Our plants move small parts in stacked bins on 600 x 400 mm dollies, which people now push from the store to the lines. We want an autonomous mobile robot that lifts and carries these bin dollies, for our own sites and for resale.

1. It collects and sets down our present dollies unaided and unaltered. It enters at a short end, where the frame's underside is 126 mm above the floor and 280 mm is free between the castors. Carried, the dolly's wheels clear the floor by at least 7 mm.
2. Payload is 260 kg, centred lengthwise, with its centre of mass up to 400 mm above the dolly's underside. Part-emptied dollies may have 130 kg entirely in the front or rear half.
3. It drives at 1 m/s forward. Routes have ramps of 2.5 % with full load and 6 % empty, and thresholds of 5 mm.
4. It is at most 1,200 mm long, 450 mm wide and 1,050 mm high, weighs at most 90 kg, and turns on the spot within a 1.3 m circle.
5. It works among people, to ISO 3691-4, with personnel detection to performance level d in both directions. People will step on low surfaces: allow 800 N.
6. It runs at least four hours between charges and charges itself. It works indoors, dry, at 5 to 40 °C.
7. If it stops in an aisle, one person can free it and push it away with no more than 200 N. Battery and drive tyres are changed on site with hand tools.
8. We need 150 a year. It is a middle-priced product: cost matters, but less than downtime.

The maker is a machinery builder with welding, machining, sheet-metal work and assembly in house. Outside suppliers offer casting, forging, plastics moulding and forming, printing, gears, coating, cable sets and electronics.

**Design reasoning**

**105.5 mm under a dolly**

The dolly sets the height of everything that goes beneath it. I want 6.5 mm of room to drive in, so the lowered deck may stand at 119.5 mm. With 14 mm of ground clearance, 105.5 mm remains for wheels, lift and structure.

A flat robot wholly under the dolly would be shortest. But between the base plate's top at 18 mm and the lowered deck's underside at 113.5 mm there are 95.5 mm, and a battery of useful size is 104 mm across its smallest side. The dolly's wheels would also stand in the front scanner's view. So I make an L: a low tongue that carries, and a tower ahead of it for battery, electronics, controls and front scanner. The deck is 235 mm wide, which leaves 22 mm each side between the dolly's castors.

**Where the drive axle can stand**

Two driven wheels steer by their speed difference, which turns the robot on the spot without a steering gear. The simplest chassis has these and two front castors. With 130 kg in the dolly's rear half, its centre lies 463 mm behind the tower's rear wall. I estimate the empty robot's centre at about 80 mm. The axle would have to stand about 325 mm back merely to balance. The nose, 326 mm ahead of the wall, would then sweep 650 mm, the whole allowance, with nothing left for a start.

So I add two rear castors and put the axle at 250 mm. The nose sweeps 250 + 326 = 576 mm.

Six wheels on a rigid frame would hang the tyres in the air. At the foot of a 6 % ramp the floor under them lies 8.7 mm below the line between front and rear castors. Each drive wheel therefore shares a rocker with a rear castor. The rocker turns 345 x 0.06 / 490 = 0.042, or 2.4°, there, and I allow 2.75° down and 1.5° up, against rubber pads. A coil spring on each rocker's nose, compressed 21 mm at about 3.6 N/mm, presses the tyre down.

The pivot lies 82 mm behind the load's middle. A pivot further forward would give the tyres more load, but let the nose lift. I estimate 400 N on the front castors when empty, or 196 N m about the pivot. The 130 kg aft takes 1,275 x 0.068 = 87 N m, and a start at 0.5 m/s² about 37 more, so roughly 150 N stays on the front castors. The controllers' ramp must stay at that value.

**Drive**

Full load makes 335 kg. A 2.5 % ramp needs 82 N, rolling at 2 % needs 66 N and the start 168 N: 316 N in all. Two 250 W motors with 25:1 gearboxes give 11 N m each on 50 mm radius, or 440 N, and 1,280 N at peak. At 4,800 rpm the 100 mm wheels run at 1.0 m/s. Motor brakes of 0.6 N m give 600 N at the floor, so braking from full speed takes about 0.3 m.

The gearbox shaft shouldn't carry the vehicle. Each hub runs on two 6004 bearings on a hollow spindle, and a splined cap takes only torque. The rocker beams are milled aluminium, which leaves room for bushes, castor thread and arm screws in one block. The pivot pin carries about 1,250 N per rocker, 22.5 mm inboard of its support: 28 N m on 16 mm, or 70 MPa. Ten-millimetre cheeks double the 4 mm walls at its seats.

**Lift**

Four lifting screws would need synchronised nuts and an exactly controlled end position. Eccentrics give a fixed stroke and rest at dead centre, where the load makes no torque. Two cross shafts carry four eccentrics of 8.5 mm throw, so half a turn lifts 17 mm: 6.5 mm to reach the dolly and 10.5 mm to carry it. With an even 8 and 9 mm, only about 6 mm would be left under the dolly's wheels on a 2.5 % ramp, 1 mm too little. The greatest torque is (2,551 + 55) x 0.0085 = 22 N m, against 35 rated from a self-locking 250:1 worm gearmotor. At 12 rpm a lift takes 2.5 s.

A 05B chain drives the rear shaft with 11 N m / 0.023 m = 480 N. Needle-bearing rollers run on C45 steel pads under the deck. Four guide pins have 0.3 mm of play, because their blocks stand on welded walls and the deck must sink by its own weight.

**A tongue with wheel arches in it**

Changing a tyre from the side needs an arch 105 mm wide through each tongue wall. The wall ends at 110 mm, 3.5 mm under the lowered deck, so only 9.5 mm remains over the arch. I use S355 for the walls. I estimate 100 MPa there with a centred load and up to 280 MPa at the worst twist, still to be tested.

The flat tail over the rear scanner invites a foot. It is a 4 mm steel roof on two posts, clear of scanner and plastic cap. With 800 N at its rear edge, 97 mm behind the posts' flange, the two necks see 78 N m / 480 mm³ = 162 MPa.

**Making 150 a year**

Chassis, frame and flat covers are laser cut or punched, bent, welded and coated, with no dedicated tools. Blocks are milled and shafts turned. Seats that must line up across the chassis are cut after welding. The console and the tail cap have shapes that earn simple aluminium moulds, and their walls get draft. The skirt is vacuum formed. Camera housing, grips, corner covers and contact block are sintered nylon, which needs no tool for undercuts and pockets. Motors, battery, scanners, cameras, controllers, castors and bearings are bought.

**Cables, assembly and service**

Cables fall through a slit rubber seal in the tower's floor, and most run along a steel bridge over the pivot pin, with a lip between them and the chain. Those of the right drive cross under the chain guard in clips.

The chassis is welded and coated first. Then come scanners, lift shafts, rockers with their pin, springs, chain and cable bridge. The wheels go on through the arches. The tower frame is bolted down next and gets its electric units and cables, followed by tail cap, deck, console and shell, and last the battery.

The battery comes out sideways after one hatch lock and two screws. For a tyre, the tongue is jacked up and the deck comes off first, because its raised lip hangs about 2 mm too low for the wheel. Then the tongue cover, four cap screws and a circlip release the hub.

**Check against the brief**

- Dolly: met on a level floor, with 6.5 mm of headroom, 22 mm at each side and the wheels carried 10.5 mm clear. To be tested on a 2.5 % ramp: at its top the floor comes up to 245 x 0.025 / 2 = 3.1 mm nearer, midway along the 490 mm between front castors and pivots, and at its foot slightly less. That leaves 7.4 mm, only 0.4 more than needed. Tyres, castors and mat give under load and the dolly sags, so both gaps must be measured with 260 kg, and the eccentrics given more throw if either is short.
- 260 kg centred: lift and drive met by calculation; chassis twist to be tested. Sideways, the load's centre stands 537 mm up and about 94 mm inside the line from front castor to pivot, so it tips at 94 / 537 x 9.81 = 1.7 m/s², or at 1 m/s in a curve of 0.6 m radius. A speed limit for curves is still to be worked out and tested.
- 130 kg in the rear half: met at rest and at the set ramp. A brake stop while backing can lift the nose, but backing is held to 0.1 m/s, so it lasts under 0.1 s.
- 130 kg in the front half: missed for turning, by estimate. The tyres then carry about 618 N and grip with 618 x 0.6 x 0.0865 = 32 N m, while the 54 estimated for full load falls only to about 37 with the castors' load. The stronger springs named under the turning circle must cover this too, and a test confirm it.
- Speed: met, 1.0 m/s.
- Ramps: pull met. At the foot of 6 % the base plate's rear edge clears the floor by only about 1 mm, which worn treads use up, so that edge must be bevelled underneath and this tested. At the top the rockers meet their upper stops, and the empty robot's rear castors lift.
- Thresholds: missed when creeping, otherwise to be tested. The aft pivot costs grip, and an empty robot creeping over a 5 mm edge sticks: its 70 mm front castors need 400 x 18 / 30 = 240 N, and the tyres grip with at most 336 x 0.6 = 202. With full load the 50 mm rear castors carry about as much as the tyres and need 15 / 20 = 0.75 of it, against a grip of 0.6, so it sticks there too. It must take edges with a run-up, whose speed a test has to set, empty and loaded; if the 0.1 m/s of backing falls short, it needs larger castors, or the buyer must agree to keep edges away from where it backs, which he hasn't been asked yet.
- Size: met. 1,046 mm long, 404 mm over the lock heads, 912 mm high.
- Turning circle: met on size, 1.15 m. With full load, grip at a friction of 0.6 gives 1,226 x 0.6 x 0.0865 = 64 N m against an estimated 54. But the tyre that pulls forward loses 87.5 / 250 = 0.35 of its pull in load, which leaves 64 / 1.21 = 53: just missed on that estimate. Stronger rocker springs, which still let the nose stay down, must be worked out and then tested. Rated torque gives only 440 x 0.0865 = 38 N m, so this turn draws on the motors' peak.
- Mass: met, about 75 kg, to be weighed.
- Safety: both scanners are PL d and the safety controller PL e; conformity to ISO 3691-4 is to be tested.
- Foot load: strength met by calculation, 162 MPa in S355 with the foot in the middle of the rear edge and about 255 at its corner. The scanner's top lies flush in a hole in the roof, so a foot there presses on it too: to be tested. Steadiness missed: at the rear edge of the empty robot, 800 x 0.325 = 260 N m beats the 196 that hold the nose down, so the tail sinks to the floor, about 14 mm. With 130 kg aft only 109 hold it. A lock on each rocker, at the cost of two actuators, must shut at standstill, so that the robot can tip only about its rear castors: 800 x 0.252 = 202 N m against 736 x 0.388 = 286. The lock's actuator, its room beside the rocker and its place in the safety circuit are still to be worked out.
- Running time: 51.8 V x 29 Ah = 1.5 kWh at about 220 W gives over six hours; to be tested. Rear contacts let it charge itself.
- Heat: three fans should move about 11 l/s, so 100 W warms the air by some 8 K; to be tested at 40 °C.
- Pushing by hand: buttons release the brakes, and two grips take the hands. Rolling needs 66 N; gearbox drag is to be tested. The brakes need power to open, so with a flat battery this is missed until a charged one is in. A small back-up battery, still to be sized, must feed the brakes through these buttons. Its place, its charging and a circuit that keeps it apart from the controllers' brake outputs are to be worked out too.
- Service with hand tools: met, though a tyre needs a jack and the removal of the deck.
- Volume: met, since the processes suit 150 a year. Price: not costed.

The model that follows doesn't have the rocker locks, the back-up battery, the stronger rocker springs or the bevelled edge yet, and all four hold up its release.

design.py (build123d, millimetres) builds the pieces and their assembly, and ends with product, the parts list, where each made piece names the folder of its shop programs. Its other words: bodies: what moves as one, the first standing still; joins: how the copies of a body hold; joints: a tree, each at 0 in the pose drawn; stops: copies that meet at the end of a range; couples: gears, screws, belts and cables; followers: pushed along until they touch; rolls: how it runs on the floor; springs: their two ends; cables: drawn only; order: each copy with the way it comes from, and how far; show: about six seconds of the product at work; along: threaded on before the wire is fixed; carries: the load of its use; yearly: how many are made in a year; spec: the ratings, loads, sizes and flows of such a product; drives: what moves each axis; tools: tool points with their payload. Part 1 of 5:

FILE: design.py
"""Dolly-carrying mobile robot: a tower, and a low tongue whose deck lifts a 600 x 400 dolly.

The nose points to -y, the robot's left is +x, and y = 0 is the tower's rear wall.
Chassis plates and tower covers share that datum; all other pieces have their own.
"""
import math

from build123d import *


UP, DOWN, LEFT, RIGHT, AHEAD, BACK = (0, 0, 1), (0, 0, -1), (1, 0, 0), (-1, 0, 0), (0, -1, 0), (0, 1, 0)
SIDES = (1, -1)  # left, right
PITCH = {3: 0.5, 4: 0.7, 5: 0.8, 6: 1, 8: 1.25, 10: 1.5}  # ISO 261
CLEAR = {3: 3.4, 4: 4.5, 5: 5.5, 6: 6.6, 8: 9}  # ISO 273
LEAD_IN = 0.5  # chamfer at the mouth of a seat
CLINCH = {4: (5.4, 7.9, 2), 5: (6.4, 8.7, 2), 6: (8.7, 11, 4)}  # self-clinching nuts: hole, body, height
LUG_T, LUG_REACH, LUG_D = 1.6, 14, 4.2  # ring terminal M4 for 2.5 mm2
SINK = 2.24  # head of an ISO 10642 screw, in diameters
ACCESS_D = 14  # a hole that passes an M4 nut or screw on its driver

# Tower skin
HALF, NOSE_Y, NOSE_R = 197, -295, 65
COVER_T, COVER_R, COVER_PLAY = 1.5, 6, 0.4  # sheet, inside radius at the rear corners, and room for bends and coats
SKIRT_TOP, SKIRT_T, SKIRT_EDGE, SKIRT_END, SKIRT_DRAFT = 93, 3, 6, -53, 1
ARCH_Y, ARCH_TOP, ARCH_R = -189, 78, 5  # opening for a front castor
SHELL_Z, SILL_TOP, SEAM_Y = 143, 165, -14
PILLAR_SEAM, PILLAR_BLEND, PILLAR_SLOT = 104, 10, (-11.5, 124, 25, 3)  # on the corner covers; the slot has y, z, length and width
RIM_Z, RIM_SLOPE, RIM_GAP = 872, 19, 2  # seam under the console, at y = 0
PANEL_Z, SLOPE = 895, 21  # face of the console, at y = 0
SIDE_Y, SIDE_Z, SIDE_R = -181, 582, 25  # the shell's cut-out, which bares the frame
PANEL_Y, PANEL_LOW, PANEL_TOP, HATCH_TOP = -139, 205, 496, 546
MIDDLE_LOW, UPPER_LOW, UPPER_TOP = 578, 691, 866  # rear covers
GRIP_Y, GRIP_Z, GRIP_L, GRIP_W, GRIP_DEEP = -112, 797, 102, 38, 20
LOCK_Y, LOCK_Z, LATCH_Y, LATCH_Z = -167, 242, -67, 503
VENT_X, VENT_Z, VENT_PITCH, VENT_W, VENT_L, VENT_WEB, VENT_ROWS = 90, 169, 4.8, 2, 52, 4, 9
LAMP_X, LAMP_Y, LAMP_Z, LAMP_H, LAMP_SLOPE = 107, -175, 552, 25, 17
SPOT_W, SPOT_H, SPOT_PITCH, SPOT_STUD = 108, 27, 35, 64
LOUVRE_L, LOUVRE_W, LOUVRE_H, LOUVRE_PITCH = 57, 12, 6, 20
UPPER_LOUVRES, MIDDLE_LOUVRES, LOUVRE_ROWS = [(0, 746)], [(85, 615), (-85, 615)], 3  # the lowest of each group
POD_HALF, POD_LOW, POD_TOP, POD_OUT, MAST_W, MAST_TOP, MAST_OUT = 102, 602, 671, 31, 46, 762, 16
CAMERA_L, CAMERA_W, CRADLE_T = 90, 25, 3

# Console: (x, v) on its face, v up the slope from the rear edge
CONSOLE_T, CONSOLE_EDGE, RECESS, BOSS_D = 3.5, 7, 1.5, 9
SCREEN_V, SCREEN_W, SCREEN_H, SCREEN_BODY, GLASS_T = -183, 262, 173, (236, 147, 28), 2
ROW_V, FLAG_X, KEY_X, STOP_X, PENDANT_X = -43, -120, (-87, -52), 51, 112
RELEASE_X, RELEASE_V, GROOVE_END = 163, -94, -208
AERIAL_X, AERIAL_Y, AERIAL_Z, AERIAL_H = 163.5, -41, 885, 27
BUTTON_D, STOP_D, PENDANT_D, FLAG_D, AERIAL_D = 19, 22, 20, 12, 10  # threads and necks

# Tongue skin
GROUND, DECK_HALF, DECK_Y, DECK_L, DECK_TOP, STROKE = 14, 117.5, 5, 612, 136.5, 17
DECK_T, DECK_LIP, MAT_T = 3, 42.5, 3
DECK_UNDER = DECK_TOP - MAT_T - DECK_T
NOTCH_HALF, NOTCH_TOP = 38, 56  # room for a rear castor to swivel
TAIL_Y, TAIL_END, TAIL_HALF, TAIL_R, TAIL_T, TAIL_DRAFT = 619, 720, 114, 55, 2.5, 0.6
TAIL_SHELF, TAIL_ROOF, TAIL_TOP, TAIL_WALL = 66, 99, 103, 634
TAIL_EDGE, ROOF_HALF, ROOF_R, ROOF_EDGE, SCANNER_HOLE, SHUT_OFF = 3, 106.5, 50, 2, 72, 3
TAIL_LAMP_Z, TAIL_LAMP_H, TAIL_LAMP_RUNS = 35, 14, (3, 13)  # past the corner: along the side, and along the rear
BLOCK_HALF, BLOCK_LOW, BLOCK_STEP, BLOCK_TOP, BLOCK_OUT = 80, 138, 167, 238, 9  # its step hangs 1.5 over the raised deck's front edge
CONTACT_X, CONTACT_Z, CONTACT_W, CONTACT_H, CONTACT_T, CONTACT_PITCH = 37, 183, 60, 22, 4, 34
SENSOR_Z, SENSOR_D = 152.5, 26
FRONT_SCANNER_Y, REAR_SCANNER_Y = -212, 672

# Chassis
PLATE_T, WALL_X, WALL_TOP, WALL_END, WALL_STEP = 4, 107, 100, 653, 611
BASE_TOP, WALL_OUT = GROUND + PLATE_T, WALL_X + PLATE_T
BULKHEAD_Y, RIB_X, FLOOR_T, FLOOR_HALF = -8, 70, 3, 191
FLOOR_TOP = SHELL_Z + FLOOR_T
CASTOR_X, CASTOR_Y, CASTOR_H, CASTOR_D, CASTOR_TRAIL, CASTOR_HOLES, BRIDGE_T = 158, -121, 84, 70, 26, 48, 5
VEE_X, VEE_T = 62, 2  # the wall of the scanner slot runs at 45 degrees from the scanner's axis
LINE_CAMERA_Y, SCANNER_SOCKETS = 574, (28, 10)  # the sockets are for safety signals and for Ethernet
ROOF_POST_X, ROOF_POST_T, ROOF_POST_FEET, ROOF_FLANGE_LOW = 98, 10, (630, 644), 50
WAY_Y, WAY = -75, (120, 80)  # opening in the tower's floor, and each cable's x, y and diameter there
DROPS = {"lower switch": (13.5, -92, 3.5), "upper switch": (13.5, -60, 3.5), "left motor": (21, -76, 8), "right motor": (29.5, -50, 8),
         "left encoder": (36.5, -84, 5), "right encoder": (36.5, -50, 5), "line camera": (42, -98, 4), "rear scanner data": (42, -62, 5),
         "right tail lamp": (47, -84, 4), "rear scanner": (47.5, -50, 5), "left tail lamp": (52, -98, 4),
         "lift motor": (-40, -90, 7), "front scanner": (6, -100, 5), "front scanner data": (-8, -100, 5)}

# Tower frame
FRAME_T, FRAME_R, FRAME_Y = 2, 5, -190
FRAME_X = HALF - COVER_T
FRAME_IN, FRAME_BACK = FRAME_X - FRAME_T, -COVER_T - FRAME_T
PARTITION_Y, PARTITION_TOP, TRAY_Z, SHELF_Z, SHELF_HALF = -152, 740, 215, 575, 172
BATTERY_X, BATTERY_Y, BATTERY, POLE, BATTERY_PLAY = -160, -79, (290, 104, 210), 14, 0.6
POLE_FLOAT, GUIDE_RUN, GUIDE_FLARE = 1.5, 170, (15, 20)  # a battery guide's straight half, and the length and angle of its flared ends
TAB_WIDE, JOGGLE_ANGLE = 24, 30  # of the covers' hooks and tabs
HOOK_Y, HOOK_SEAT = (-45, -113), PANEL_LOW + 3  # notches in the sill, in which the hatch hangs
HORN_Z, HORN_FLAT, HORN_RAMP = UPPER_LOW - TAB_WIDE / 2, 9.5, 14  # the shell's hooks ride up these horns and rest on them

# Drive
AXLE_Y, WHEEL_D, WHEEL_W, WHEEL_X, HUB_D, DRIVE_RATIO = 250, 100, 35, 69, 84, 25  # about this axle the nose sweeps the turning radius of 576
AXLE_Z = WHEEL_D / 2
GEARBOX_X, GEARBOX_W, GEARBOX_PCD, FLANGE_T, ARM_T, OUTPUT_D, PILOT_D = 56.5, 50, 42, 3, 8, 15, 20
SPLINE_TEETH = 13  # DIN 5480, 15 x 1; its flanks are straight
ARM_X = GEARBOX_X + FLANGE_T
BEAM_X, BEAM_W = ARM_X + ARM_T, 28
BEAM_MID = BEAM_X + BEAM_W / 2
PIVOT_Y, PIVOT_Z, PIVOT_D = 395, 87.5, 16  # well behind the load's middle: the nose stays down at a start with the rated load 130 aft
ROCK, DROOP = 1.5, 2.75  # degrees that a drive wheel rises and drops: it keeps to the floor through the foot of a 6 % ramp
WHEEL_WELL, GEARBOX_RECESS = (104, WHEEL_D), 2  # in the base plate: the opening for a drive wheel, and the depth into which the gearboxes drop
CHEEK_T, CHEEK_W, CHEEK_TOP = 10, 40, 110
WHEEL_WINDOW, WHEEL_WINDOW_TOP = WHEEL_D + 5, WHEEL_D + 0.5  # behind each tongue cover: a wheel, which hangs 7 lower on a jack, comes off through it
ROLLER_Y, ROLLER_H, ROLLER_D, ROLLER_TRAIL = 484, 68, 50, 16  # rear castor
ARM_HOLES = [(u, v) for u in (67, 111) for v in (-11, 11)]  # from the axle
WHEEL_BEARING, HUB_LIP, CAP_D, CAP_T, CAP_PCD = (20, 42, 12), 2, 70, 6, 56  # bearing 6004-2RS
SEAT_X, CAP_X = WHEEL_X + HUB_LIP, WHEEL_X + WHEEL_W - CAP_T + 0.5
BUSH, COLLAR = (16, 18, 12, 24, 1), (30, 10)  # bore, outside, length, flange and its thickness; a clamp collar's outside and width
# A spring on the nose of each rocker moves weight from the castors onto the drive wheel; its stay stops the rocker both ways.
STAY_X, STAY_Y, STAY_NECK, STAY_D, STAY_Z = 84, AXLE_Y - 85, 12, 22, BASE_TOP + PLATE_T
SWING_UP, SWING_DOWN = (round((PIVOT_Y - STAY_Y) * math.tan(math.radians(degrees))) for degrees in (ROCK, DROOP))
LUG_LOW, LUG_SEAT, LUG_TOP, LUG_HALF, LUG_BORE, LUG_PITCH = STAY_Z + MAT_T + SWING_DOWN, 57, 59, 20, 18.5, 28
SPRING_WIRE, SPRING_D, SPRING_COILS, SPRING_FREE, SPRING_L = 2.5, 28, 6.5, 66, 45
GUARD_Y, GUARD_TOP = AXLE_Y - 57, 108  # rear face of the cross wall, which keeps the tyres' dirt from the lift

# Lift
CHAIN_PITCH, CHAIN_LINKS, TEETH, TOOTH_W, CHAIN_ROLLER = 8, 146, 18, 2.8, 5  # ISO 606 05B-1
SHAFT_Z, LIFT_RATIO, THROW = 78.5, 250, STROKE / 2
SHAFT_Y = (64, 64 + (CHAIN_LINKS - TEETH) * CHAIN_PITCH // 2)
SHAFT_D, CAM_BORE, CAM_X, CAM_D, CAM_L, CAM_RIM = 20, 17, 67, 40, 23, 2
SHAFT_BEARING, JOURNAL_X = (15, 32, 9), 92  # bearing 6002-2RS
NEEDLE, RING_D = (40, 47, 16), 54  # needle bearing HK4016-2RS
RING_X = CAM_X + CAM_RIM + 0.2
PAD = (16, 44, DECK_UNDER - SHAFT_Z - THROW - RING_D / 2)
PAD_X, PAD_PITCH = RING_X + NEEDLE[2] / 2, 30
PILLOW_X, PILLOW_T, PILLOW_W, PILLOW_PITCH = 91, 14, 44, 28
WORM_X, WORM_W, WORM_DROP, WORM_PCD, TORQUE_TIP = -40, 44, 31, 44, 20
KEYS = {"cam": (5, 12, CAM_X + CAM_L / 2), "sprocket": (6, 14, 9), "worm": (6, 25, WORM_X)}  # DIN 6885 A: size, length, place
# The front guides, whose screws show in the deck, stand as far out as the rear ones and clear of the gearbox
GUIDE_X, GUIDE_AHEAD, GUIDE_D, GUIDE_Z, GUIDE_BLOCK, GUIDE_PITCH = 80, 48, 12, 76, (36, 36, 20), 25
GUIDE_L, COLLAR_T, COLLAR_D, COLLAR_FLAT, GUIDE_LEG = DECK_UNDER - GUIDE_Z + 0.5, 4, 22, 7.5, 20
SWITCH_X, SWITCH_R, SWITCH_PAST = 56, 26, 50  # each switch lies so many degrees past its dead centre, and trips 10 degrees before it
SKID_Y, SKID, SKID_Z, SKID_PITCH, SKID_TRAVEL = 118, (10, 50, 29), 30, 24, 25  # chain tensioner; so near a sprocket, its travel takes up 7 of chain
EARTH_X, EARTH_Y = -48, 600

# Cable ways in the tongue
DUCT_X, DUCT_W, DUCT_T, DUCT_LIP = 33.5, 41, 2, 12
DUCT_Z = PIVOT_Z + PIVOT_D / 2 + DUCT_T
DUCT_END, DUCT_STRIP, DUCT_LEG = 472, 14, 530  # behind its end, a strip of the bridge takes the tail's cables down to the base plate
SHIELD_Y, SHIELD_HALF, SHIELD_T, SHIELD_LOW, SHIELD_TOP = (434, 607), 8, 2, 48, 107  # the chain guard, from the motors to behind the rear sprocket
SHIELD_LEGS = [Pos(0, y, BASE_TOP) for y in (446, 524)]
CLIP_Y, CLIP_LOW = 541, 25  # here the right drive's cables cross under the guard, and the end switches' cables leave it

# Boards
BOARD_T = 1.6
POWER_BOARD, POWER_HOLES, STANDOFF, STANDOFF_D = (130, 90), (120, 80), 10, 4.2
POWER_PLUGS = {"supply": (-44, -32), "computer": (-18, -32), "safety": (2, -32), "screen": (18, -32), "control": (40, -32),
               "right tail lamp": (-36, 28), "right front lamp": (-36, 36), "left tail lamp": (0, 28), "left front lamp": (0, 36),
               "sounder": (24, 32), "spot": (36, 32), "fans": (48, 32)}
LAMP_BOARD, LAMP_HOLES, LAMP_PLUG = (50, 24), 44, (7, -8.5)  # one plug on each side of the middle: in and through
FRONT_LAMP_SEAT, TAIL_LAMP_SEAT = 46, 31  # from the middle of the corner's radius
FRONT_LAMP_ROW = [(0, 1), (60, 0), (90, 28)]  # three boards light a front strip: degrees round the corner, and shift along it

# The load
DOLLY_Y, DOLLY, DOLLY_WHEEL, DOLLY_LIFT = 313, (406, 606, 28), 100, 10.5  # the rest of the stroke is room to drive in
BIN, BIN_PITCH, BIN_Z = (396, 594, 271), 257, 149.5


def rise(degrees):
    return math.tan(math.radians(degrees))


def drawn(y):
    """How far the faces of the tail cap have closed in at y."""
    return (y - TAIL_WALL) * rise(TAIL_DRAFT)


def facing(point, normal, across=None):
    """A place whose z points along the normal."""
    return Location(Plane(point, x_dir=across, z_dir=normal) if across else Plane(point, z_dir=normal))


def grid(dx, dy, z=0):
    return [Pos(a * dx / 2, b * dy / 2, z) for a in SIDES for b in SIDES]


def ring(d, z=0):
    return [Rot(0, 0, 45 + 90 * k) * Pos(d / 2, 0, z) for k in range(4)]


def axle(side, x):
    return facing((side * x, AXLE_Y, AXLE_Z), (side, 0, 0), BACK)


def on_shaft(y, x, side=1, throw=0):
    return facing((side * x, y, SHAFT_Z + throw), (side, 0, 0), UP)


def on_partition(x, z):
    return facing((x, PARTITION_Y - FRAME_T, z), AHEAD, LEFT)


def on_panel(x, v, h=0):
    return Pos(0, 0, PANEL_Z) * Rot(SLOPE, 0, 0) * Pos(x, v, h)


def on_side(side, x, y, z, tilt=0):
    """A place on a side wall that looks outward, its x tilted like the console."""
    return facing((side * x, y, z), (side, 0, 0), (0, math.cos(math.radians(tilt)), math.sin(math.radians(tilt))))


FLIP = Rot(180, 0, 0)
CORNERS = [(y, side) for y in SHAFT_Y for side in SIDES]  # of the lift
MAST_CAMERA = facing((0, NOSE_Y - 11, 707), AHEAD, UP)
POD_CAMERA = facing((0, NOSE_Y - 17, 616), (0, -1, -1), LEFT)
GRIPS = [on_side(s, FRAME_IN, GRIP_Y, GRIP_Z, SLOPE) for s in SIDES]
LATCH = facing((-HALF, LATCH_Y, LATCH_Z), RIGHT, UP)
SCREEN = on_panel(0, SCREEN_V, -GLASS_T)
BUTTONS = [on_panel(x, ROW_V, -RECESS) for x in KEY_X] + [on_panel(s * RELEASE_X, RELEASE_V, -RECESS) for s in SIDES]
AERIALS = [Pos(s * AERIAL_X, AERIAL_Y, AERIAL_Z) for s in SIDES]
FRONT_LAMPS = [Pos(s * (HALF - NOSE_R), NOSE_Y + NOSE_R, LAMP_Z + NOSE_R * (1 - math.sqrt(0.5)) * rise(LAMP_SLOPE)) for s in SIDES]
TAIL_LAMPS = [Pos(s * (TAIL_HALF - TAIL_R - drawn(TAIL_END - TAIL_R)), TAIL_END - TAIL_R, TAIL_LAMP_Z) * Rot(0, 0, 135 - 45 * s) for s in SIDES]
TAIL_LENSES = [facing(p.position, (0, 0, s), BACK) for p, s in zip(TAIL_LAMPS, SIDES)]  # turned over, one lens serves the other side
CASTORS = [Pos(s * CASTOR_X, CASTOR_Y, CASTOR_H) for s in SIDES]
ROLLERS = [Pos(s * BEAM_MID, ROLLER_Y, ROLLER_H) for s in SIDES]
GUIDES = [Pos(s * GUIDE_X, y - GUIDE_AHEAD, GUIDE_Z) * Rot(0, 0, 90 - 90 * s) for y, s in CORNERS]
PILLOWS = [facing((s * PILLOW_X, y, SHAFT_Z), (-s, 0, 0), (0, -s, 0)) for y, s in CORNERS]
STAYS = [Pos(s * STAY_X, STAY_Y) * Rot(0, 0, 90 - 90 * s) for s in SIDES]
PADS = [Pos(s * PAD_X, y, DECK_UNDER) for y, s in CORNERS]
POSTS = [Pos(s * 85, y, BASE_TOP) for y in (-264, -200) for s in SIDES]
CONTACTS = [facing((s * CONTACT_X, 4, CONTACT_Z), BACK, (s, 0, 0)) for s in SIDES]
BATTERY_GUIDES = [Pos(0, BATTERY_Y, TRAY_Z) * Rot(0, 0, turn) * Pos(0, BATTERY[1] / 2 + BATTERY_PLAY) for turn in (0, 180)]


def lamp_seat(distance, turn=45, shift=0, side=1, slope=0):
    """A board's place behind a lens, so many degrees round its corner; it follows the slope of a front strip."""
    sin, cos = math.sin(math.radians(turn)), math.cos(math.radians(turn))
    height = (NOSE_R * (math.sqrt(0.5) - cos) + shift * sin) * rise(slope)
    return facing((side * (distance * sin + shift * cos), shift * sin - distance * cos, height), (side * sin, -cos, 0), (cos, side * sin, side * sin * rise(slope)))


def front_seats(side=1):
    return [lamp_seat(FRONT_LAMP_SEAT, turn, shift, side, LAMP_SLOPE) for turn, shift in FRONT_LAMP_ROW]


LAMP_ROWS = [*[[p * q for q in front_seats(s)] for p, s in zip(FRONT_LAMPS, SIDES)], *[[p * lamp_seat(TAIL_LAMP_SEAT)] for p in TAIL_LAMPS]]
LAMP_BOARDS = [p for row in LAMP_ROWS for p in row]

# Electric units
CONTROLLERS = [on_partition(x, 275) for x in (115, -115, 0)]  # left wheel, right wheel, lift
CONTACTORS = [on_partition(x, 420) for x in (95, 40, 150)]  # two stop channels, charge
FUSE, POWER, RAIL, SOUNDER = on_partition(110, 500), on_partition(-95, 425), on_partition(0, 600), on_partition(-140, 520)
FANS = [facing((x, -COVER_T, z + LOUVRE_PITCH), AHEAD, LEFT) for x, z in UPPER_LOUVRES + MIDDLE_LOUVRES]  # each blows out through a group of louvres
SAFETY, CONVERTER = RAIL * Pos(-45, 0, 0), RAIL * Pos(45, 0, 0)
COMPUTER, RADIO, DATA_PLUG = Pos(-35, -94, SHELF_Z), Pos(128, -86, SHELF_Z), (11, 15, 32)
PORTS = [facing((s * 90, y, z), (s, 0, 0), UP) for s, z in ((-1, 16), (-1, 38), (1, 38)) for y in (-37, -17, 17, 37)][:-1]  # in the computer's ends
RADIO_PORT = Pos(0, 29, 30)
PACK = Pos(BATTERY_X, BATTERY_Y, TRAY_Z)
SOCKET = PACK * Pos(BATTERY[0], 0, 0)
FAN_PITCH, FAN_DEEP, GUARD_T = 71.5, 25, 1.5
EAR_T = 2  # mounting ears of the bought units
EARS = {"controller": (0, 112), "contactor": (0, 54), "fuse": (92, 0), "rail": (190, 0), "sounder": (0, 48), "computer": (196, 0), "radio": (0, 104),
        "socket": (0, 68), "battery": (0, 70)}


def ears(kind, z=EAR_T):
    return [Pos(s * EARS[kind][0] / 2, s * EARS[kind][1] / 2, z) for s in SIDES]


# Fasteners: each place is the face that the head bears on, with z out of the work
def from_below(*points):
    return [facing((x, y, GROUND), DOWN) for x, y in points]


SCANNER_FEET, SMALL_FEET = 80, 50
PILLOW_SCREWS = from_below(*[(s * (PILLOW_X + PILLOW_T / 2), y + k * PILLOW_PITCH / 2) for y, s in CORNERS for k in SIDES])
TORQUE_SCREWS = [on_shaft(SHAFT_Y[0], WORM_X) * p for p in ring(WORM_PCD, WORM_W / 2 + PLATE_T)]
SENSOR_SCREWS = from_below(*[(s * w / 2, y) for y, w in ((FRONT_SCANNER_Y, SCANNER_FEET), (REAR_SCANNER_Y, SMALL_FEET), (LINE_CAMERA_Y, SMALL_FEET)) for s in SIDES])
SKIRT_SCREWS, SHIELD_SCREWS = (from_below(*[(p.position.X, p.position.Y) for p in legs]) for legs in (POSTS, SHIELD_LEGS))
ROOF_SCREWS = from_below(*[(s * ROOF_POST_X, y) for s in SIDES for y in ROOF_POST_FEET])
BASE_SCREWS = (PILLOW_SCREWS, SENSOR_SCREWS, SKIRT_SCREWS, SHIELD_SCREWS, ROOF_SCREWS)
GUIDE_FEET = [facing((WALL_X - GUIDE_X, k * GUIDE_PITCH / 2, GUIDE_BLOCK[2] / 2), LEFT) for k in SIDES]
GUIDE_SCREWS = [p * foot * Pos(0, 0, PLATE_T) for p in GUIDES for foot in GUIDE_FEET]
GEARBOX_SCREWS = [axle(s, BEAM_X) * p for s in SIDES for p in ring(GEARBOX_PCD)]
ARM_SCREWS = [axle(s, ARM_X) * Pos(u, v) * FLIP for s in SIDES for u, v in ARM_HOLES]
HUB_SCREWS = [axle(s, CAP_X + CAP_T) * p for s in SIDES for p in ring(CAP_PCD)]
LUG_HOLES = [(STAY_Y - AXLE_Y + k * LUG_PITCH / 2, 0) for k in SIDES]
LUG_SCREWS = [axle(s, ARM_X) * Pos(u, v) * FLIP for s in SIDES for u, v in LUG_HOLES]
STAY_SCREWS = [p * Pos(0, 0, GROUND + 55) for p in STAYS]
GUARD_SCREWS = [Pos(s * 35, STAY_Y, STAY_Z) for s in SIDES]
CASTOR_SCREWS = [c * p * FLIP for c in CASTORS for p in grid(CASTOR_HOLES, CASTOR_HOLES, -2.5)]
PAD_SCREWS = [p * Pos(0, k * PAD_PITCH / 2, DECK_T) for p in PADS for k in SIDES]
DECK_SCREWS = [Pos(p.position.X, p.position.Y, DECK_UNDER + DECK_T) for p in GUIDES]
TONGUE_SCREWS = [on_side(s, WALL_OUT + COVER_T, y, 28) for s in SIDES for y in (31, 330, 588)]
TAIL_EAR = (626, 72)
TAIL_SCREWS = [on_side(s, TAIL_HALF - drawn(y), y, z) for s in SIDES for y, z in ((TAIL_WALL, 28), TAIL_EAR)]
CORNER_SCREWS = [facing((s * x, BULKHEAD_Y + 3, 50), BACK) for s in SIDES for x in (130, 165)]
DUCT_SCREWS = [Pos(DUCT_X + k * 12, 12, BASE_TOP + DUCT_T) for k in SIDES]
BRACKET_SCREW = Pos(SWITCH_X - 14, SHAFT_Y[1] + 24, BASE_TOP + 2)
LEG_SCREW = Pos(DUCT_X + (DUCT_W - DUCT_STRIP) / 2, DUCT_LEG + 11, BASE_TOP + 2 + DUCT_T)  # through the bridge's rear foot and the switch bracket
TENSIONER_SCREWS = [Pos(19, SKID_Y + k * 19, BASE_TOP + 2) for k in SIDES]
SKID_SCREWS = [on_side(-1, SKID[0] / 2, SKID_Y + k * SKID_PITCH / 2, SKID_Z) for k in SIDES]
EARTH_SCREW = facing((EARTH_X, EARTH_Y, BASE_TOP + LUG_T), UP, AHEAD)
REAR_BOLTS = [Pos(s * x, -19, FLOOR_TOP + FRAME_T) for s in SIDES for x in (100, 130)]
FRONT_BOLTS = [Pos(s * x, PARTITION_Y - 16, FLOOR_TOP + FRAME_T) for s in SIDES for x in (65, 150)]
UPPER_X, UPPER_Z = (53, 159), (716, 848)
UPPER_SCREWS = [facing((s * x, 0, z), BACK) for z in UPPER_Z for x in UPPER_X for s in SIDES]
HANGER_SCREWS = UPPER_SCREWS[-2:]  # these take the console's brackets too
END_SCREWS = [on_side(s, BLOCK_HALF, BLOCK_OUT / 2, BLOCK_LOW + 8) for s in SIDES]
BLOCK_SCREWS = [facing((s * x, 2.5, z), BACK) for x, z in ((73, 158), (60, 226)) for s in SIDES]
CONTACT_SCREWS, TERMINAL_SCREWS = ([p * Pos(k * CONTACT_PITCH / 2, 0, CONTACT_T) for p in CONTACTS] for k in SIDES)
POD_SCREWS = [facing((s * 70, NOSE_Y + COVER_T, z), BACK) for s in SIDES for z in (615, 642)]
CAMERA_SCREWS = [p * Pos(k * 22.5, 0, -CAMERA_W - CRADLE_T) * FLIP for p in (MAST_CAMERA, POD_CAMERA) for k in SIDES]
LAMP_SCREWS = [p * Pos(k * LAMP_HOLES / 2, 0) * FLIP for p in LAMP_BOARDS for k in SIDES]
UNIT_SCREWS = [u * p for kind, units in (("controller", CONTROLLERS), ("contactor", CONTACTORS), ("fuse", [FUSE]), ("sounder", [SOUNDER])) for u in units
               for p in ears(kind)]
RAIL_SCREWS = [RAIL * p for p in ears("rail", 1)]
SHELF_SCREWS = [u * p for kind, u in (("computer", COMPUTER), ("radio", RADIO)) for p in ears(kind)]
SOCKET_SCREWS = [SOCKET * Pos(14, 0) * p for p in ears("socket")]
BATTERY_SCREWS = [PACK * Pos(-7, 0) * p for p in ears("battery")]
STANDOFFS = [POWER * p for p in grid(*POWER_HOLES, -FRAME_T)]
CONSOLE_SCREWS = [facing((s * x, y, z), DOWN) for x, y, z in ((UPPER_X[1], -19, UPPER_Z[1] + 12), (170, -178, 802)) for s in SIDES]  # on brackets, on tabs
LOCKS = [on_side(s, FRAME_X, LOCK_Y, LOCK_Z) for s in SIDES]


def behind_sheet(screws, grip):
    """The places of the clinch nuts for screws that clamp something so thick to the frame."""
    return [p * Pos(0, 0, -grip - FRAME_T) * FLIP for p in screws]


SHEET_NUTS = {"Tower frame": behind_sheet(BLOCK_SCREWS, 2.5 + COVER_T) + behind_sheet(UPPER_SCREWS[:-2], COVER_T),
              "Partition": behind_sheet(UNIT_SCREWS, EAR_T) + behind_sheet(RAIL_SCREWS, 1),
              "Battery tray": behind_sheet(SOCKET_SCREWS + BATTERY_SCREWS, EAR_T), "Computer shelf": behind_sheet(SHELF_SCREWS, EAR_T)}
FLOOR_NUTS = [p * Pos(0, 0, -FRAME_T - FLOOR_T) * FLIP for p in REAR_BOLTS + FRONT_BOLTS]
HANGER_NUTS = behind_sheet(HANGER_SCREWS, COVER_T + FRAME_T)
# clinch studs: the place is the sheet's far face, with z along the stud
GRIP_STUD, GRIP_EAR = GRIP_L / 2 + 10, 9  # off the middle, so that a driver comes through the opposite wall
GRIP_STUDS, GRIP_ACCESS = ([p * Pos(k * GRIP_STUD, v, FRAME_T) * FLIP for p in GRIPS for k in SIDES] for v in (GRIP_EAR, -GRIP_EAR))
PANEL_STUDS = [facing((s * 168, 0, z), AHEAD) for s in SIDES for z in (250, 470)]
MIDDLE_STUDS = [facing((s * 168, 0, z), AHEAD) for s in SIDES for z in (607, 662)]
FAN_STUDS = [fan * p for fan in FANS for p in grid(FAN_PITCH, FAN_PITCH, -COVER_T)]
SPOT_STUDS = [facing((s * SPOT_STUD, NOSE_Y, LAMP_Z), BACK) for s in SIDES]
EARTH_STUD = facing((EARTH_X, EARTH_Y, DECK_UNDER + DECK_T), DOWN, AHEAD)
SHEET_STUDS = {"Tower frame": GRIP_STUDS, "Lower rear cover": PANEL_STUDS, "Middle rear cover": MIDDLE_STUDS, "Front shell": SPOT_STUDS, "Deck": [EARTH_STUD]}
SCREEN_STUDS = grid(SCREEN_W - 12, 120)


# ---------------------------------------------------------------- features used by many pieces
CUT, COMMON = Mode.SUBTRACT, Mode.INTERSECT


def outline(plane, corners):
    """A sketch through corners (u, v), rounded where a corner is (u, v, radius)."""
    with BuildSketch(plane) as sketch:
        Polygon(*[c[:2] for c in corners], align=None)
        for u, v, r in (c for c in corners if len(c) == 3):
            fillet(sketch.vertices().sort_by_distance((u, v, 0))[0], r)
    return sketch.sketch


def both(corners):
    """The corners of a half outline, and their mirror images across u = 0."""
    return [*corners, *[(-c[0], *c[1:]) for c in reversed(corners)]]


def prism(plane, start, end, corners, mode=Mode.ADD):
    extrude(outline(plane.offset(start), corners), end - start, dir=plane.z_dir, mode=mode)


def oblong(place, w, h, r, depth, mode=Mode.ADD, taper=0):
    """A rounded rectangle, or a slot where r is half its height, from the place along its z."""
    with BuildSketch(Plane(place)) as sketch:
        if 2 * r >= h:
            SlotOverall(w, h)
        else:
            RectangleRounded(w, h, r)
    extrude(sketch.sketch, depth, mode=mode, taper=taper)


def block(x, y, z, mode=Mode.ADD):
    with Locations((min(x), min(y), min(z))):
        Box(*(abs(b - a) for a, b in (x, y, z)), align=Align.MIN, mode=mode)


def rod(places, d, start, end, mode=Mode.ADD):
    with Locations(*[p * Pos(0, 0, (start + end) / 2) for p in places]):
        Cylinder(d / 2, abs(end - start), mode=mode)


def holes(places, d, depth, above=0):
    rod(places, d, -depth, above, CUT)


def blind_taps(places, size, depth):
    """Tapped so deep, and drilled three pitches further."""
    holes(places, size, depth)
    holes(places, size - PITCH[size], depth + 3 * PITCH[size])


def seat(place, d, depth):
    """A bore with a lead-in at its mouth."""
    holes([place], d, depth)
    with Locations(place * Pos(0, 0, -LEAD_IN / 2)):
        Cone(d / 2, d / 2 + LEAD_IN, LEAD_IN, mode=CUT)


def countersinks(places, size, depth):
    with Locations(*places):
        CounterSinkHole(CLEAR[size] / 2, SINK * size / 2, depth, 90)


def hexagon(place, flats, start, end, mode=Mode.ADD):
    with BuildSketch(Plane(place).offset(start)) as sketch:
        RegularPolygon(flats / 2, 6, major_radius=False)
    extrude(sketch.sketch, end - start, mode=mode)


def turned(outside, inside=None):
    """Revolves about z; both contours are (diameter, z), from the lower end to the upper."""
    inside = inside or [(0, outside[0][1]), (0, outside[-1][1])]
    revolve(outline(Plane.XZ, [(d / 2, z) for d, z in [*outside, *reversed(inside)]]), Axis.Z)


def barrel(d, start, end, edge=0.5):
    """A contour of one diameter with chamfered ends; a bore takes a negative edge."""
    return [(d - 2 * edge, start), (d, start + abs(edge)), (d, end - abs(edge)), (d - 2 * edge, end)]


def channel(half, back, front, t, r):
    """The section of a U bent to the outside radius r: its web at v = back, its legs running to v = front."""
    inner = back + math.copysign(t, front - back)
    return [(-half, front), (-half, back, r), (half, back, r), (half, front), (half - t, front), (half - t, inner, r - t), (t - half, inner, r - t),
            (t - half, front)]


def angle(u, v, to_u, to_v, t, r):
    """The section of an L whose outside corner, of radius r, is at (u, v)."""
    a, b = u + math.copysign(t, to_u - u), v + math.copysign(t, to_v - v)
    return [(to_u, v), (u, v, r), (u, to_v), (a, to_v), (a, b, r - t), (to_u, b)]


def sloped(front, rear, low, top, r=0, degrees=SLOPE):
    """A side outline (y, z) whose upper edge falls forward from the height top at y = 0."""
    corners = [(rear, low), (rear, top + rear * rise(degrees)), (front, top + front * rise(degrees)), (front, low)]
    return [(*c, r) for c in corners] if r else corners


ORIGIN, FAR = [Pos()], 400
XY, YZ, ZX = Plane.XY, Plane.YZ, Plane.XZ  # ZX has (x, z) in its plane and looks ahead


# ---------------------------------------------------------------- chassis: one weldment
def base_blank():
    with BuildPart() as plate:
        prism(XY, GROUND, BASE_TOP, both([(95, NOSE_Y + SKIRT_T + 1, 8), (95, -30), (WALL_X, -18), (WALL_X, WALL_END), (45, WALL_END, 6), (45, TAIL_END - 12, 8)]))
        for s in SIDES:
            oblong(Pos(s * WALL_X, AXLE_Y), *WHEEL_WELL, 6, 30, CUT)
        holes(ROLLERS, 92, ROLLER_H)
        oblong(Pos(0, LINE_CAMERA_Y), 30, 22, 4, 30, CUT)
        countersinks(sum(BASE_SCREWS, []), 5, 10)
        holes(GUARD_SCREWS, 5, 10)
        holes(STAY_SCREWS, 6, 60)
        holes([*DUCT_SCREWS, LEG_SCREW, BRACKET_SCREW, *TENSIONER_SCREWS, EARTH_SCREW], 4, 10)
    return plate.part


def make_base_plate():
    with BuildPart() as plate:
        add(base_blank())
        block((-WALL_X, WALL_X), (AXLE_Y - GEARBOX_W / 2, AXLE_Y + GEARBOX_W / 2), (BASE_TOP - GEARBOX_RECESS, BASE_TOP), CUT)  # under the gearboxes
    return plate.part


def castor_notch():
    return [(ROLLER_Y - NOTCH_HALF, 0), (ROLLER_Y - NOTCH_HALF, NOTCH_TOP, 8), (ROLLER_Y + NOTCH_HALF, NOTCH_TOP, 8), (ROLLER_Y + NOTCH_HALF, 0)]


def make_tongue_wall(side=1):
    (y, z), step = TAIL_EAR, 58
    ear = [(y + 5, step), (y + 5, z + 6, 4), (y - 5, z + 6, 4), (y - 5, step, 4)]
    hump = [(PIVOT_Y + 70, WALL_TOP, 20), (PIVOT_Y + 35, CHEEK_TOP, 20), (AXLE_Y - 65, CHEEK_TOP, 20), (AXLE_Y - 100, WALL_TOP, 20)]
    with BuildPart() as wall:
        prism(YZ, side * WALL_X, side * WALL_OUT, [(BULKHEAD_Y, GROUND), (WALL_END, GROUND), (WALL_END, step, 4), *ear, (WALL_STEP, step, 4), (WALL_STEP, WALL_TOP, 4),
                                                   *hump, (BULKHEAD_Y, WALL_TOP)])
        prism(YZ, -FAR, FAR, castor_notch(), CUT)
        oblong(on_side(side, WALL_X, AXLE_Y, 0, 90), 2 * WHEEL_WINDOW_TOP, WHEEL_WINDOW, WHEEL_WINDOW, PLATE_T, CUT)
        seat(on_side(side, WALL_OUT, PIVOT_Y, PIVOT_Z), PIVOT_D, PLATE_T)
        countersinks(GUIDE_SCREWS, 5, PLATE_T)
        holes(TONGUE_SCREWS + TAIL_SCREWS, 4, 10)
    return wall.part


PIN_LOCK = facing((0, CHEEK_TOP - PIVOT_Z, CHEEK_T / 2), BACK)


def make_pivot_cheek():
    with BuildPart() as cheek:  # doubles the wall round the pivot pin, and is the rocker's thrust face
        prism(XY, 0, CHEEK_T, both([(CHEEK_W / 2, BASE_TOP - PIVOT_Z), (CHEEK_W / 2, CHEEK_TOP - PIVOT_Z, 10)]))
        holes(ORIGIN, PIVOT_D, 0, CHEEK_T)
        holes([PIN_LOCK], 5, CHEEK_TOP - PIVOT_Z)
    return cheek.part


TORQUE_X = WORM_X + (WORM_W + PLATE_T) / 2


def make_cross_wall():
    half, r = WALL_X - 3, 2 * PLATE_T
    with BuildPart() as wall:  # is screwed in after the front lift shaft
        prism(YZ, -half, half, angle(GUARD_Y, BASE_TOP, STAY_Y - LUG_HALF, GUARD_TOP, PLATE_T, r))
        block((-ARM_X, ARM_X), (0, FAR), (DUCT_Z - DUCT_T, FAR), CUT)  # carries the cable bridge
        for s in SIDES:
            block((s * (ARM_X - 2), s * (BEAM_X + 2)), (GUARD_Y - r - 2, FAR), (0, FAR), CUT)  # passes a drive arm
        oblong(facing((0, GUARD_Y, GUARD_TOP), AHEAD, UP), 2 * (GUARD_TOP - 44), 14, 4, PLATE_T, CUT)  # passes the chain
        oblong(facing((TORQUE_X, GUARD_Y, SHAFT_Z), AHEAD, UP), TORQUE_TIP + 0.6, PLATE_T + 2, 0.5, PLATE_T, CUT)
        holes(GUARD_SCREWS, CLEAR[5], PLATE_T)
        holes(STAY_SCREWS, CLEAR[6], 60)
    return wall.part


def make_bulkhead():
    with BuildPart() as plate:
        prism(ZX, -BULKHEAD_Y, PLATE_T - BULKHEAD_Y, both([(68, 124, 10), (68, BASE_TOP), (188, BASE_TOP, 4), (188, SHELL_Z)]))
        holes(CORNER_SCREWS, 4, 10)
    return plate.part


def make_nose_rib():
    step = RIB_X + PLATE_T + FRONT_SCANNER_Y + 4
    with BuildPart() as rib:
        prism(YZ, RIB_X, RIB_X + PLATE_T, [(BULKHEAD_Y - PLATE_T, BASE_TOP), (BULKHEAD_Y - PLATE_T, SHELL_Z), (step, SHELL_Z), (step, CASTOR_H + 4),
                                           (-160, CASTOR_H + 4, 10), (-280, 40, 10), (-280, BASE_TOP)])
        oblong(on_side(1, RIB_X, -75, 50), 80, 34, 17, 10, CUT)
    return rib.part


def make_castor_bridge():
    with BuildPart() as plate:
        prism(XY, CASTOR_H, CASTOR_H + BRIDGE_T, [(RIB_X + PLATE_T, BULKHEAD_Y - PLATE_T), (190, BULKHEAD_Y - PLATE_T), (190, CASTOR_Y - 33, 6),
                                                  (RIB_X + PLATE_T, CASTOR_Y - 33)])
        holes(CASTOR_SCREWS, 5, 12)
    return plate.part


def vee(x, ahead=0):
    """A point on the face of the scanner slot's wall, or so far ahead of it."""
    return x, FRONT_SCANNER_Y + x - ahead * math.sqrt(2)


def make_slot_wall():
    end, (x, y), t = 189, vee(VEE_X), VEE_T
    face, back = [(x, y, 3 + t), vee(end)], [(end - t * math.sqrt(0.5), vee(end)[1] + t * math.sqrt(0.5)), (x - t * rise(22.5), y + t, 3)]
    with BuildPart() as wall:
        prism(XY, CASTOR_H + BRIDGE_T, SHELL_Z, both(face + back))
    return wall.part


def make_tower_floor():
    with BuildPart() as floor:
        prism(XY, SHELL_Z, FLOOR_TOP, both([(FLOOR_HALF, NOSE_Y + 3, NOSE_R - 3), (FLOOR_HALF, -4, 3), (14, -4), (14, -18, 4)]))
        prism(ZX, 2 - SEAM_Y, -SIDE_Y - 0.5, channel(HALF, SHELL_Z, SILL_TOP, FLOOR_T, 2 * FLOOR_T))  # sills
        oblong(Pos(0, WAY_Y, SHELL_Z), *WAY, 15, FLOOR_T, CUT)
        holes(FLOOR_NUTS, CLINCH[5][0], FLOOR_T)
    return floor.part


def make_cable_seal():
    with BuildPart() as seal:  # keeps dust and fingers out of the tower
        oblong(Pos(0, WAY_Y, FLOOR_TOP), WAY[0] + 20, WAY[1] + 20, 20, MAT_T)
        for x, y, d in DROPS.values():
            holes([Pos(x, y, FLOOR_TOP)], d + 0.5, 0, MAT_T)
            block((x - 0.5, x + 0.5), (y - 13, y + 13), (FLOOR_TOP, FLOOR_TOP + MAT_T), CUT)  # opens for an M12 plug; the motors' cables are fed from below
    return seal.part


# ---------------------------------------------------------------- drive modules and their rockers
def from_pivot(y, z, *more):
    return y - PIVOT_Y, z - PIVOT_Z, *more


BEAM_OUTLINE = [from_pivot(*c) for c in ((AXLE_Y + 55, 26, 4), (PIVOT_Y - 22, 26, 12), (PIVOT_Y + 50, ROLLER_H, 20), (ROLLER_Y + 21, ROLLER_H, 4),
                                         (ROLLER_Y + 21, 92, 6), (PIVOT_Y + 25, 104, 20), (PIVOT_Y - 20, 104, 20), (AXLE_Y + 55, 74, 6))]
BEAM_BORES, BEAM_BORE_D = [from_pivot(*p) for p in ((339, 50), (391, 57), (430, 82), (457, 83))], 18  # they save weight
BEAM_TAPS = [from_pivot(AXLE_Y + u, AXLE_Z + v) for u, v in ARM_HOLES]  # M8 right through: one beam serves both sides
STEM, STEM_SEAT = (10, 15), facing((*from_pivot(ROLLER_Y, ROLLER_H), 0), AHEAD)  # thread of the rear castor, set with thread lock


def make_rocker_beam():
    with BuildPart() as beam:
        prism(XY, -BEAM_W / 2, BEAM_W / 2, BEAM_OUTLINE)
        for s in SIDES:
            seat(facing((0, 0, s * BEAM_W / 2), (0, 0, s)), BUSH[1], BEAM_W)
        holes([Pos(*p) for p in BEAM_BORES], BEAM_BORE_D, BEAM_W, BEAM_W)
        holes([Pos(*p) for p in BEAM_TAPS], 8, BEAM_W, BEAM_W)
        holes([STEM_SEAT], STEM[0], 40)
    return beam.part


SPIGOT_D = 25


def make_drive_arm():
    edge = [(STAY_Y - AXLE_Y - 27, 13, 6), (-60, 13, 20), (-24, 30, 20), (25, 30, 20), (50, 25, 20), (125, 25, 6)]
    with BuildPart() as arm:
        prism(XY, 0, ARM_T, [*[(u, -v, r) for u, v, r in edge], *reversed(edge)])
        holes(ORIGIN, SPIGOT_D, 0, ARM_T)
        countersinks(ring(GEARBOX_PCD, ARM_T), 5, ARM_T)
        countersinks([Pos(u, v) * FLIP for u, v in ARM_HOLES], 8, ARM_T)
        countersinks([Pos(u, v) * FLIP for u, v in LUG_HOLES], 6, ARM_T)
    return arm.part


# Lug, stay, pads and spring stand round z, the lug and the stay at their heights over the floor.
LUG_OUTLINE = [(BEAM_X - STAY_X, -LUG_HALF), (SPRING_D / 2 + 3, -LUG_HALF, 6), (SPRING_D / 2 + 3, LUG_HALF, 6), (BEAM_X - STAY_X, LUG_HALF)]
LUG_FEET, LUG_TAP, SPRING_SEAT_D = [facing((BEAM_X - STAY_X, k * LUG_PITCH / 2, AXLE_Z), RIGHT) for k in SIDES], 14, SPRING_D + 1


def make_spring_lug():
    with BuildPart() as lug:
        prism(XY, LUG_LOW, LUG_TOP, LUG_OUTLINE)
        holes(ORIGIN, LUG_BORE, 0, LUG_TOP)
        holes([Pos(0, 0, LUG_TOP)], SPRING_SEAT_D, LUG_TOP - LUG_SEAT)
        blind_taps(LUG_FEET, 6, LUG_TAP)
    return lug.part


STAY_SHOULDER, STAY_FLANGE, STAY_FLOOR = LUG_SEAT + SWING_UP + MAT_T, LUG_SEAT + SPRING_L, STAY_SCREWS[0].position.Z
STAY_OUTSIDE = [(STAY_NECK - 1, STAY_Z), (STAY_NECK, STAY_Z + LEAD_IN), (STAY_NECK, STAY_SHOULDER), (STAY_D, STAY_SHOULDER), (STAY_D, STAY_FLANGE),
                (SPRING_D + 1, STAY_FLANGE), (SPRING_D + 1, STAY_FLANGE + 3)]
STAY_INSIDE = [(CLEAR[6], STAY_Z), (CLEAR[6], STAY_FLOOR), (12, STAY_FLOOR), (12, STAY_FLANGE + 3)]


def make_rocker_stay():
    return make_revolved(STAY_OUTSIDE, STAY_INSIDE)

def make_stop_pad():
    return make_sleeve(STAY_NECK + 0.4, STAY_D, 0, MAT_T)


def make_rocker_spring():
    return make_sleeve(SPRING_D - 2 * SPRING_WIRE, SPRING_D, 0, SPRING_L)


SHOULDER = SEAT_X - GEARBOX_X
SPINDLE_L, SPINDLE_D = SHOULDER + 2 * WHEEL_BEARING[2] + 3, WHEEL_BEARING[0] - 0.01  # g6: the inner rings stand still, and slide on
SPINDLE_GROOVE = (19, SHOULDER + 2 * WHEEL_BEARING[2] + 0.05, 1.3)  # DIN 471: diameter, start, width
SPINDLE_OUTSIDE = [(52, 0), (52, FLANGE_T), (SPIGOT_D - 0.04, FLANGE_T), (SPIGOT_D - 0.04, SHOULDER - 0.5), (SPIGOT_D - 1, SHOULDER), (SPINDLE_D, SHOULDER),
                   *barrel(SPINDLE_D, 0, SPINDLE_L)[2:]]
SPINDLE_BORE = OUTPUT_D + 0.5
SPINDLE_INSIDE = [(PILOT_D + 1, 0), (PILOT_D, 0.5), (PILOT_D, 2.5), (SPINDLE_BORE, 2.5), (SPINDLE_BORE, SPINDLE_L)]


def groove(d, start, width, outside):
    with BuildSketch(XY.offset(start)) as sketch:
        Circle(outside / 2 + 1)
        Circle(d / 2, mode=CUT)
    extrude(sketch.sketch, width, mode=CUT)


def make_wheel_spindle():
    with BuildPart() as spindle:
        turned(SPINDLE_OUTSIDE, SPINDLE_INSIDE)
        groove(*SPINDLE_GROOVE, WHEEL_BEARING[0])
        holes(ring(GEARBOX_PCD), CLEAR[5], 0, FLANGE_T)
    return spindle.part


CAP_SEAT, HUB_TAP, HUB_BORE = CAP_X - WHEEL_X, 9, WHEEL_BEARING[1] - 0.02  # N7: the outer rings turn under the load
HUB_OUTSIDE = [(HUB_D, 0), (HUB_D, WHEEL_W)]
HUB_INSIDE = [(36, 0), (36, HUB_LIP), (HUB_BORE, HUB_LIP), (HUB_BORE, CAP_SEAT - 0.5), (HUB_BORE + 1, CAP_SEAT), (CAP_D + 1, CAP_SEAT), (CAP_D + 1, WHEEL_W)]


RIM_GROOVES = [(HUB_D - 3, start, 4) for start in (6, WHEEL_W - 10)]  # diameter, start, width
RIM_POCKETS, POCKET_D, POCKET_DEEP = [Rot(0, 0, 30 * k) * facing((HUB_D / 2, 0, WHEEL_W / 2), LEFT) for k in range(12)], 6, 3


def rim_keys():
    """What the tyre fills in the rim: two grooves keep it from walking off, and the drilled pockets from creeping round."""
    with BuildPart() as keys:
        for d, start, width in RIM_GROOVES:
            add(make_sleeve(d, HUB_D + 2, start, start + width))
        for p in RIM_POCKETS:
            add(p * make_revolved([(POCKET_D, -POCKET_DEEP), (POCKET_D, 1)], [(0, -POCKET_DEEP - 0.3 * POCKET_D), (0, 1)]))
    return keys.part


def make_wheel_hub():
    with BuildPart() as hub:
        turned(HUB_OUTSIDE, HUB_INSIDE)
        add(rim_keys(), mode=CUT)
        blind_taps(ring(CAP_PCD, CAP_SEAT), 5, HUB_TAP)
    return hub.part


def make_tyre():
    with BuildPart() as tyre:
        turned([(WHEEL_D - 0.7, 0), (WHEEL_D, WHEEL_W / 2), (WHEEL_D - 0.7, WHEEL_W)], HUB_OUTSIDE)  # the crown is its draft
        fillet(tyre.edges().filter_by(GeomType.CIRCLE).group_by(SortBy.RADIUS)[1], 3)
        add(rim_keys())
    return tyre.part


CAP_SPIGOT = CAP_X - SEAT_X - 2 * WHEEL_BEARING[2] - 0.15  # shuts the outer rings in
CAP_OUTSIDE = [(HUB_BORE - 1, -CAP_SPIGOT), (HUB_BORE - 0.06, 0.5 - CAP_SPIGOT), (HUB_BORE - 0.06, 0), (CAP_D, 0), (CAP_D, CAP_T)]
CAP_INSIDE = [(34, -CAP_SPIGOT), (34, 0), (OUTPUT_D - 2, 0), (OUTPUT_D - 2, CAP_T)]


def spline(root, tip, play=0):
    """The corners of the output's spline between two diameters; the play is in degrees a flank."""
    corners = []
    for k in range(SPLINE_TEETH):
        for d, flank in ((root, -1), (tip, -1), (tip, 1), (root, 1)):
            turn = math.radians((360 * k + 90 * flank) / SPLINE_TEETH + flank * (2.5 * (OUTPUT_D - 1.1 - d) + play))
            corners.append((d / 2 * math.cos(turn), d / 2 * math.sin(turn)))
    return corners


CAP_SPLINE = spline(OUTPUT_D - 1.95, OUTPUT_D, 0.15)


def make_drive_cap():
    with BuildPart() as cap:
        turned(CAP_OUTSIDE, CAP_INSIDE)
        prism(XY, 0, CAP_T, CAP_SPLINE, CUT)
        countersinks(ring(CAP_PCD, CAP_T), 5, CAP_T)
    return cap.part


PIN_D = PIVOT_D - 0.03  # f7
PIN_LOCK_X, NECK_D, NECK_W = WALL_X - CHEEK_T / 2, 15.2, 4  # the set screws bear in necks, so that their burrs pass the bushes
PIN_NECK = [(PIN_D, PIN_LOCK_X - NECK_W / 2 - 1), (NECK_D, PIN_LOCK_X - NECK_W / 2), (NECK_D, PIN_LOCK_X + NECK_W / 2), (PIN_D, PIN_LOCK_X + NECK_W / 2 + 1)]
PIN_HALF = PIN_NECK + barrel(PIN_D, 0, WALL_OUT - 0.2, 1)[2:]
PIN_OUTSIDE = [(d, -z) for d, z in reversed(PIN_HALF)] + PIN_HALF


def make_pivot_pin():
    return make_revolved(PIN_OUTSIDE)


COLLAR_SCREW = facing((4, -11.2, COLLAR[1] / 2), LEFT)


def make_pivot_collar():
    with BuildPart() as collar:  # is set against its rocker, wherever the welded wall stands; x is up
        turned(barrel(COLLAR[0], 0, COLLAR[1]), [(PIN_D, 0), (PIN_D, COLLAR[1])])
        block((-0.75, 0.75), (-COLLAR[0], 0), (0, COLLAR[1]), CUT)
        holes([COLLAR_SCREW], 7.4, 0, 20)
        holes([COLLAR_SCREW], CLEAR[4], 4)
        holes([COLLAR_SCREW], 4, 20)
    return collar.part


# The bought wheel drive: z is the output's axis, and the motor lies along x.
MOTOR_AXIS = facing((0, 0, -GEARBOX_W / 2), LEFT, DOWN)
STAGE_END, MOTOR_END, BRAKE_END, ENCODER_END, END_CAP_D, PLUG_L = 60, 140, 164, 180, 48, 12
# The end cap stands round z. Its M23 socket has 4 power contacts for phases and earth, and 8 for brake and Hall sensors; the M12 is the safety encoder's.
MOTOR_SOCKET, ENCODER_SOCKET = (Pos(x, 0, ENCODER_END + PLUG_L) for x in (11, -14))
PLUG_THREAD, PLUG_OUT, MOTOR_PLUG_OUT = 9, 33, 62


def make_drive_gearbox():
    with BuildPart() as housing:
        oblong(Pos(), GEARBOX_W, GEARBOX_W, 8, -GEARBOX_W)
        rod([MOTOR_AXIS], 48, GEARBOX_W / 2, STAGE_END)  # planetary stage
        rod(ORIGIN, PILOT_D - 0.04, 0, 2)
        holes(ORIGIN, OUTPUT_D + 0.1, 46, 2)
        rod(ORIGIN, 44, -44, -14, CUT)
        rod([MOTOR_AXIS], 14.6, 0, 30, CUT)
        rod([MOTOR_AXIS], 40, 30, STAGE_END, CUT)
        holes(ring(GEARBOX_PCD), 5, 12)
    return housing.part


def make_drive_output():
    with BuildPart() as shaft:
        rod(ORIGIN, OUTPUT_D, -45.9, CAP_X - GEARBOX_X - 0.3)
        prism(XY, 0, CAP_X + CAP_T - GEARBOX_X, spline(OUTPUT_D - 2.2, OUTPUT_D - 0.2))
        with Locations((0, 0, -34.5)):
            Cone(21, 15, 7)  # bevel wheel
    return shaft.part


def stator(axis, start, end, d):
    rod([axis], d, start, end)
    rod([axis], 29, start + 7, end - 7, CUT)
    rod([axis], 6.1, start, end, CUT)


def make_drive_stator():
    with BuildPart() as motor:
        stator(MOTOR_AXIS, STAGE_END, MOTOR_END, 50)
    return motor.part


def make_drive_rotor():
    with BuildPart() as rotor:
        rod([MOTOR_AXIS], 6, 18, BRAKE_END + 8)
        rod([MOTOR_AXIS], 28, STAGE_END + 7.2, MOTOR_END - 7.2)  # magnets
        rod([MOTOR_AXIS], 38, 36, STAGE_END - 6)  # planets and their carrier
        with Locations(MOTOR_AXIS * Pos(0, 0, 17)):
            Cone(5, 7, 8)  # bevel pinion
    return rotor.part


def make_drive_brake():
    with BuildPart() as brake:
        rod([MOTOR_AXIS], 46, MOTOR_END, BRAKE_END)
        rod([MOTOR_AXIS], 6.1, MOTOR_END, BRAKE_END, CUT)
    return brake.part


def make_drive_encoder():
    with BuildPart() as encoder:
        rod(ORIGIN, END_CAP_D, BRAKE_END, ENCODER_END)
        rod(ORIGIN, 6.1, BRAKE_END, BRAKE_END + 9, CUT)
        rod([MOTOR_SOCKET], 23, -PLUG_L, 0)
        rod([ENCODER_SOCKET], 12, -PLUG_L, 0)
    return encoder.part


def make_motor_plug():
    out = MOTOR_PLUG_OUT  # coupling nut, shell and gland
    return make_revolved([(27, -PLUG_THREAD), (27, 12), (25, 12), (25, 40), (22, 42), (22, out - 6), (14, out)], [(23, -PLUG_THREAD), (23, 0), (0, 0), (0, out)])


def make_drive_plug():
    return make_revolved([(17, -PLUG_THREAD), (17, 6), (15, 6), (15, 22), (10, PLUG_OUT)], [(12, -PLUG_THREAD), (12, 0), (0, 0), (0, PLUG_OUT)])


# ---------------------------------------------------------------- castors: the seat is z = 0 and the wheel trails to +y
def castor_fork(height, d, trail, width, top, race):
    eye = (trail, d / 2 - height)
    with BuildPart() as fork:
        prism(ZX, -60, 60, channel(width / 2 + 4, top, -height, 2.5, 5))
        with BuildSketch(YZ):
            with Locations(eye):
                Circle(8)
            with Locations((0, top - 3)):
                Rectangle(race, 6)
            make_hull()
        extrude(amount=30, both=True, mode=COMMON)
        rod(ORIGIN, race, top - 2.5, top + 2.9)  # lower ball race
        holes(ORIGIN, 10.2, 20)
        pin = facing((0, *eye), LEFT)
        rod([pin], 6, -width / 2 - 9, width / 2 + 4)
        hexagon(pin, 10, width / 2 + 4, width / 2 + 7.5)
        hexagon(pin, 10, -width / 2 - 8, -width / 2 - 4)
    return fork.part


def castor_wheel(d, width):
    shoulders = [(d / 2 - width / 16, s * width / 2) for s in SIDES]
    with BuildPart() as wheel:  # a crowned tread swivels lightly under load
        with BuildSketch(ZX):
            with BuildLine():
                Polyline(shoulders[0], (0, width / 2), (0, -width / 2), shoulders[1])
                ThreePointArc(shoulders[1], (d / 2, 0), shoulders[0])
            make_face()
        revolve(axis=Axis.Z)
        fillet(wheel.faces().filter_by(Axis.Z).edges(), 3)
        for s in SIDES:
            rod(ORIGIN, 0.72 * d, s * width / 4, s * width, CUT)
        Cylinder(8, width + 2.6)
        holes(ORIGIN, 6.1, width, width)
    return wheel.part


def king_pin(top, race):
    rod(ORIGIN, race - 2, top + 3, 0)  # upper ball race
    rod(ORIGIN, 10, top - 2.6, 0)
    rod(ORIGIN, 13, top - 4, top - 2.6)


def make_castor_plate():
    with BuildPart() as plate:
        oblong(Pos(), 60, 60, 5, -2.5)
        king_pin(-8.5, 40)
        holes(grid(CASTOR_HOLES, CASTOR_HOLES), CLEAR[6], 3)
    return plate.part


def make_castor_fork():
    return castor_fork(CASTOR_H, CASTOR_D, CASTOR_TRAIL, 25, -8.5, 40)
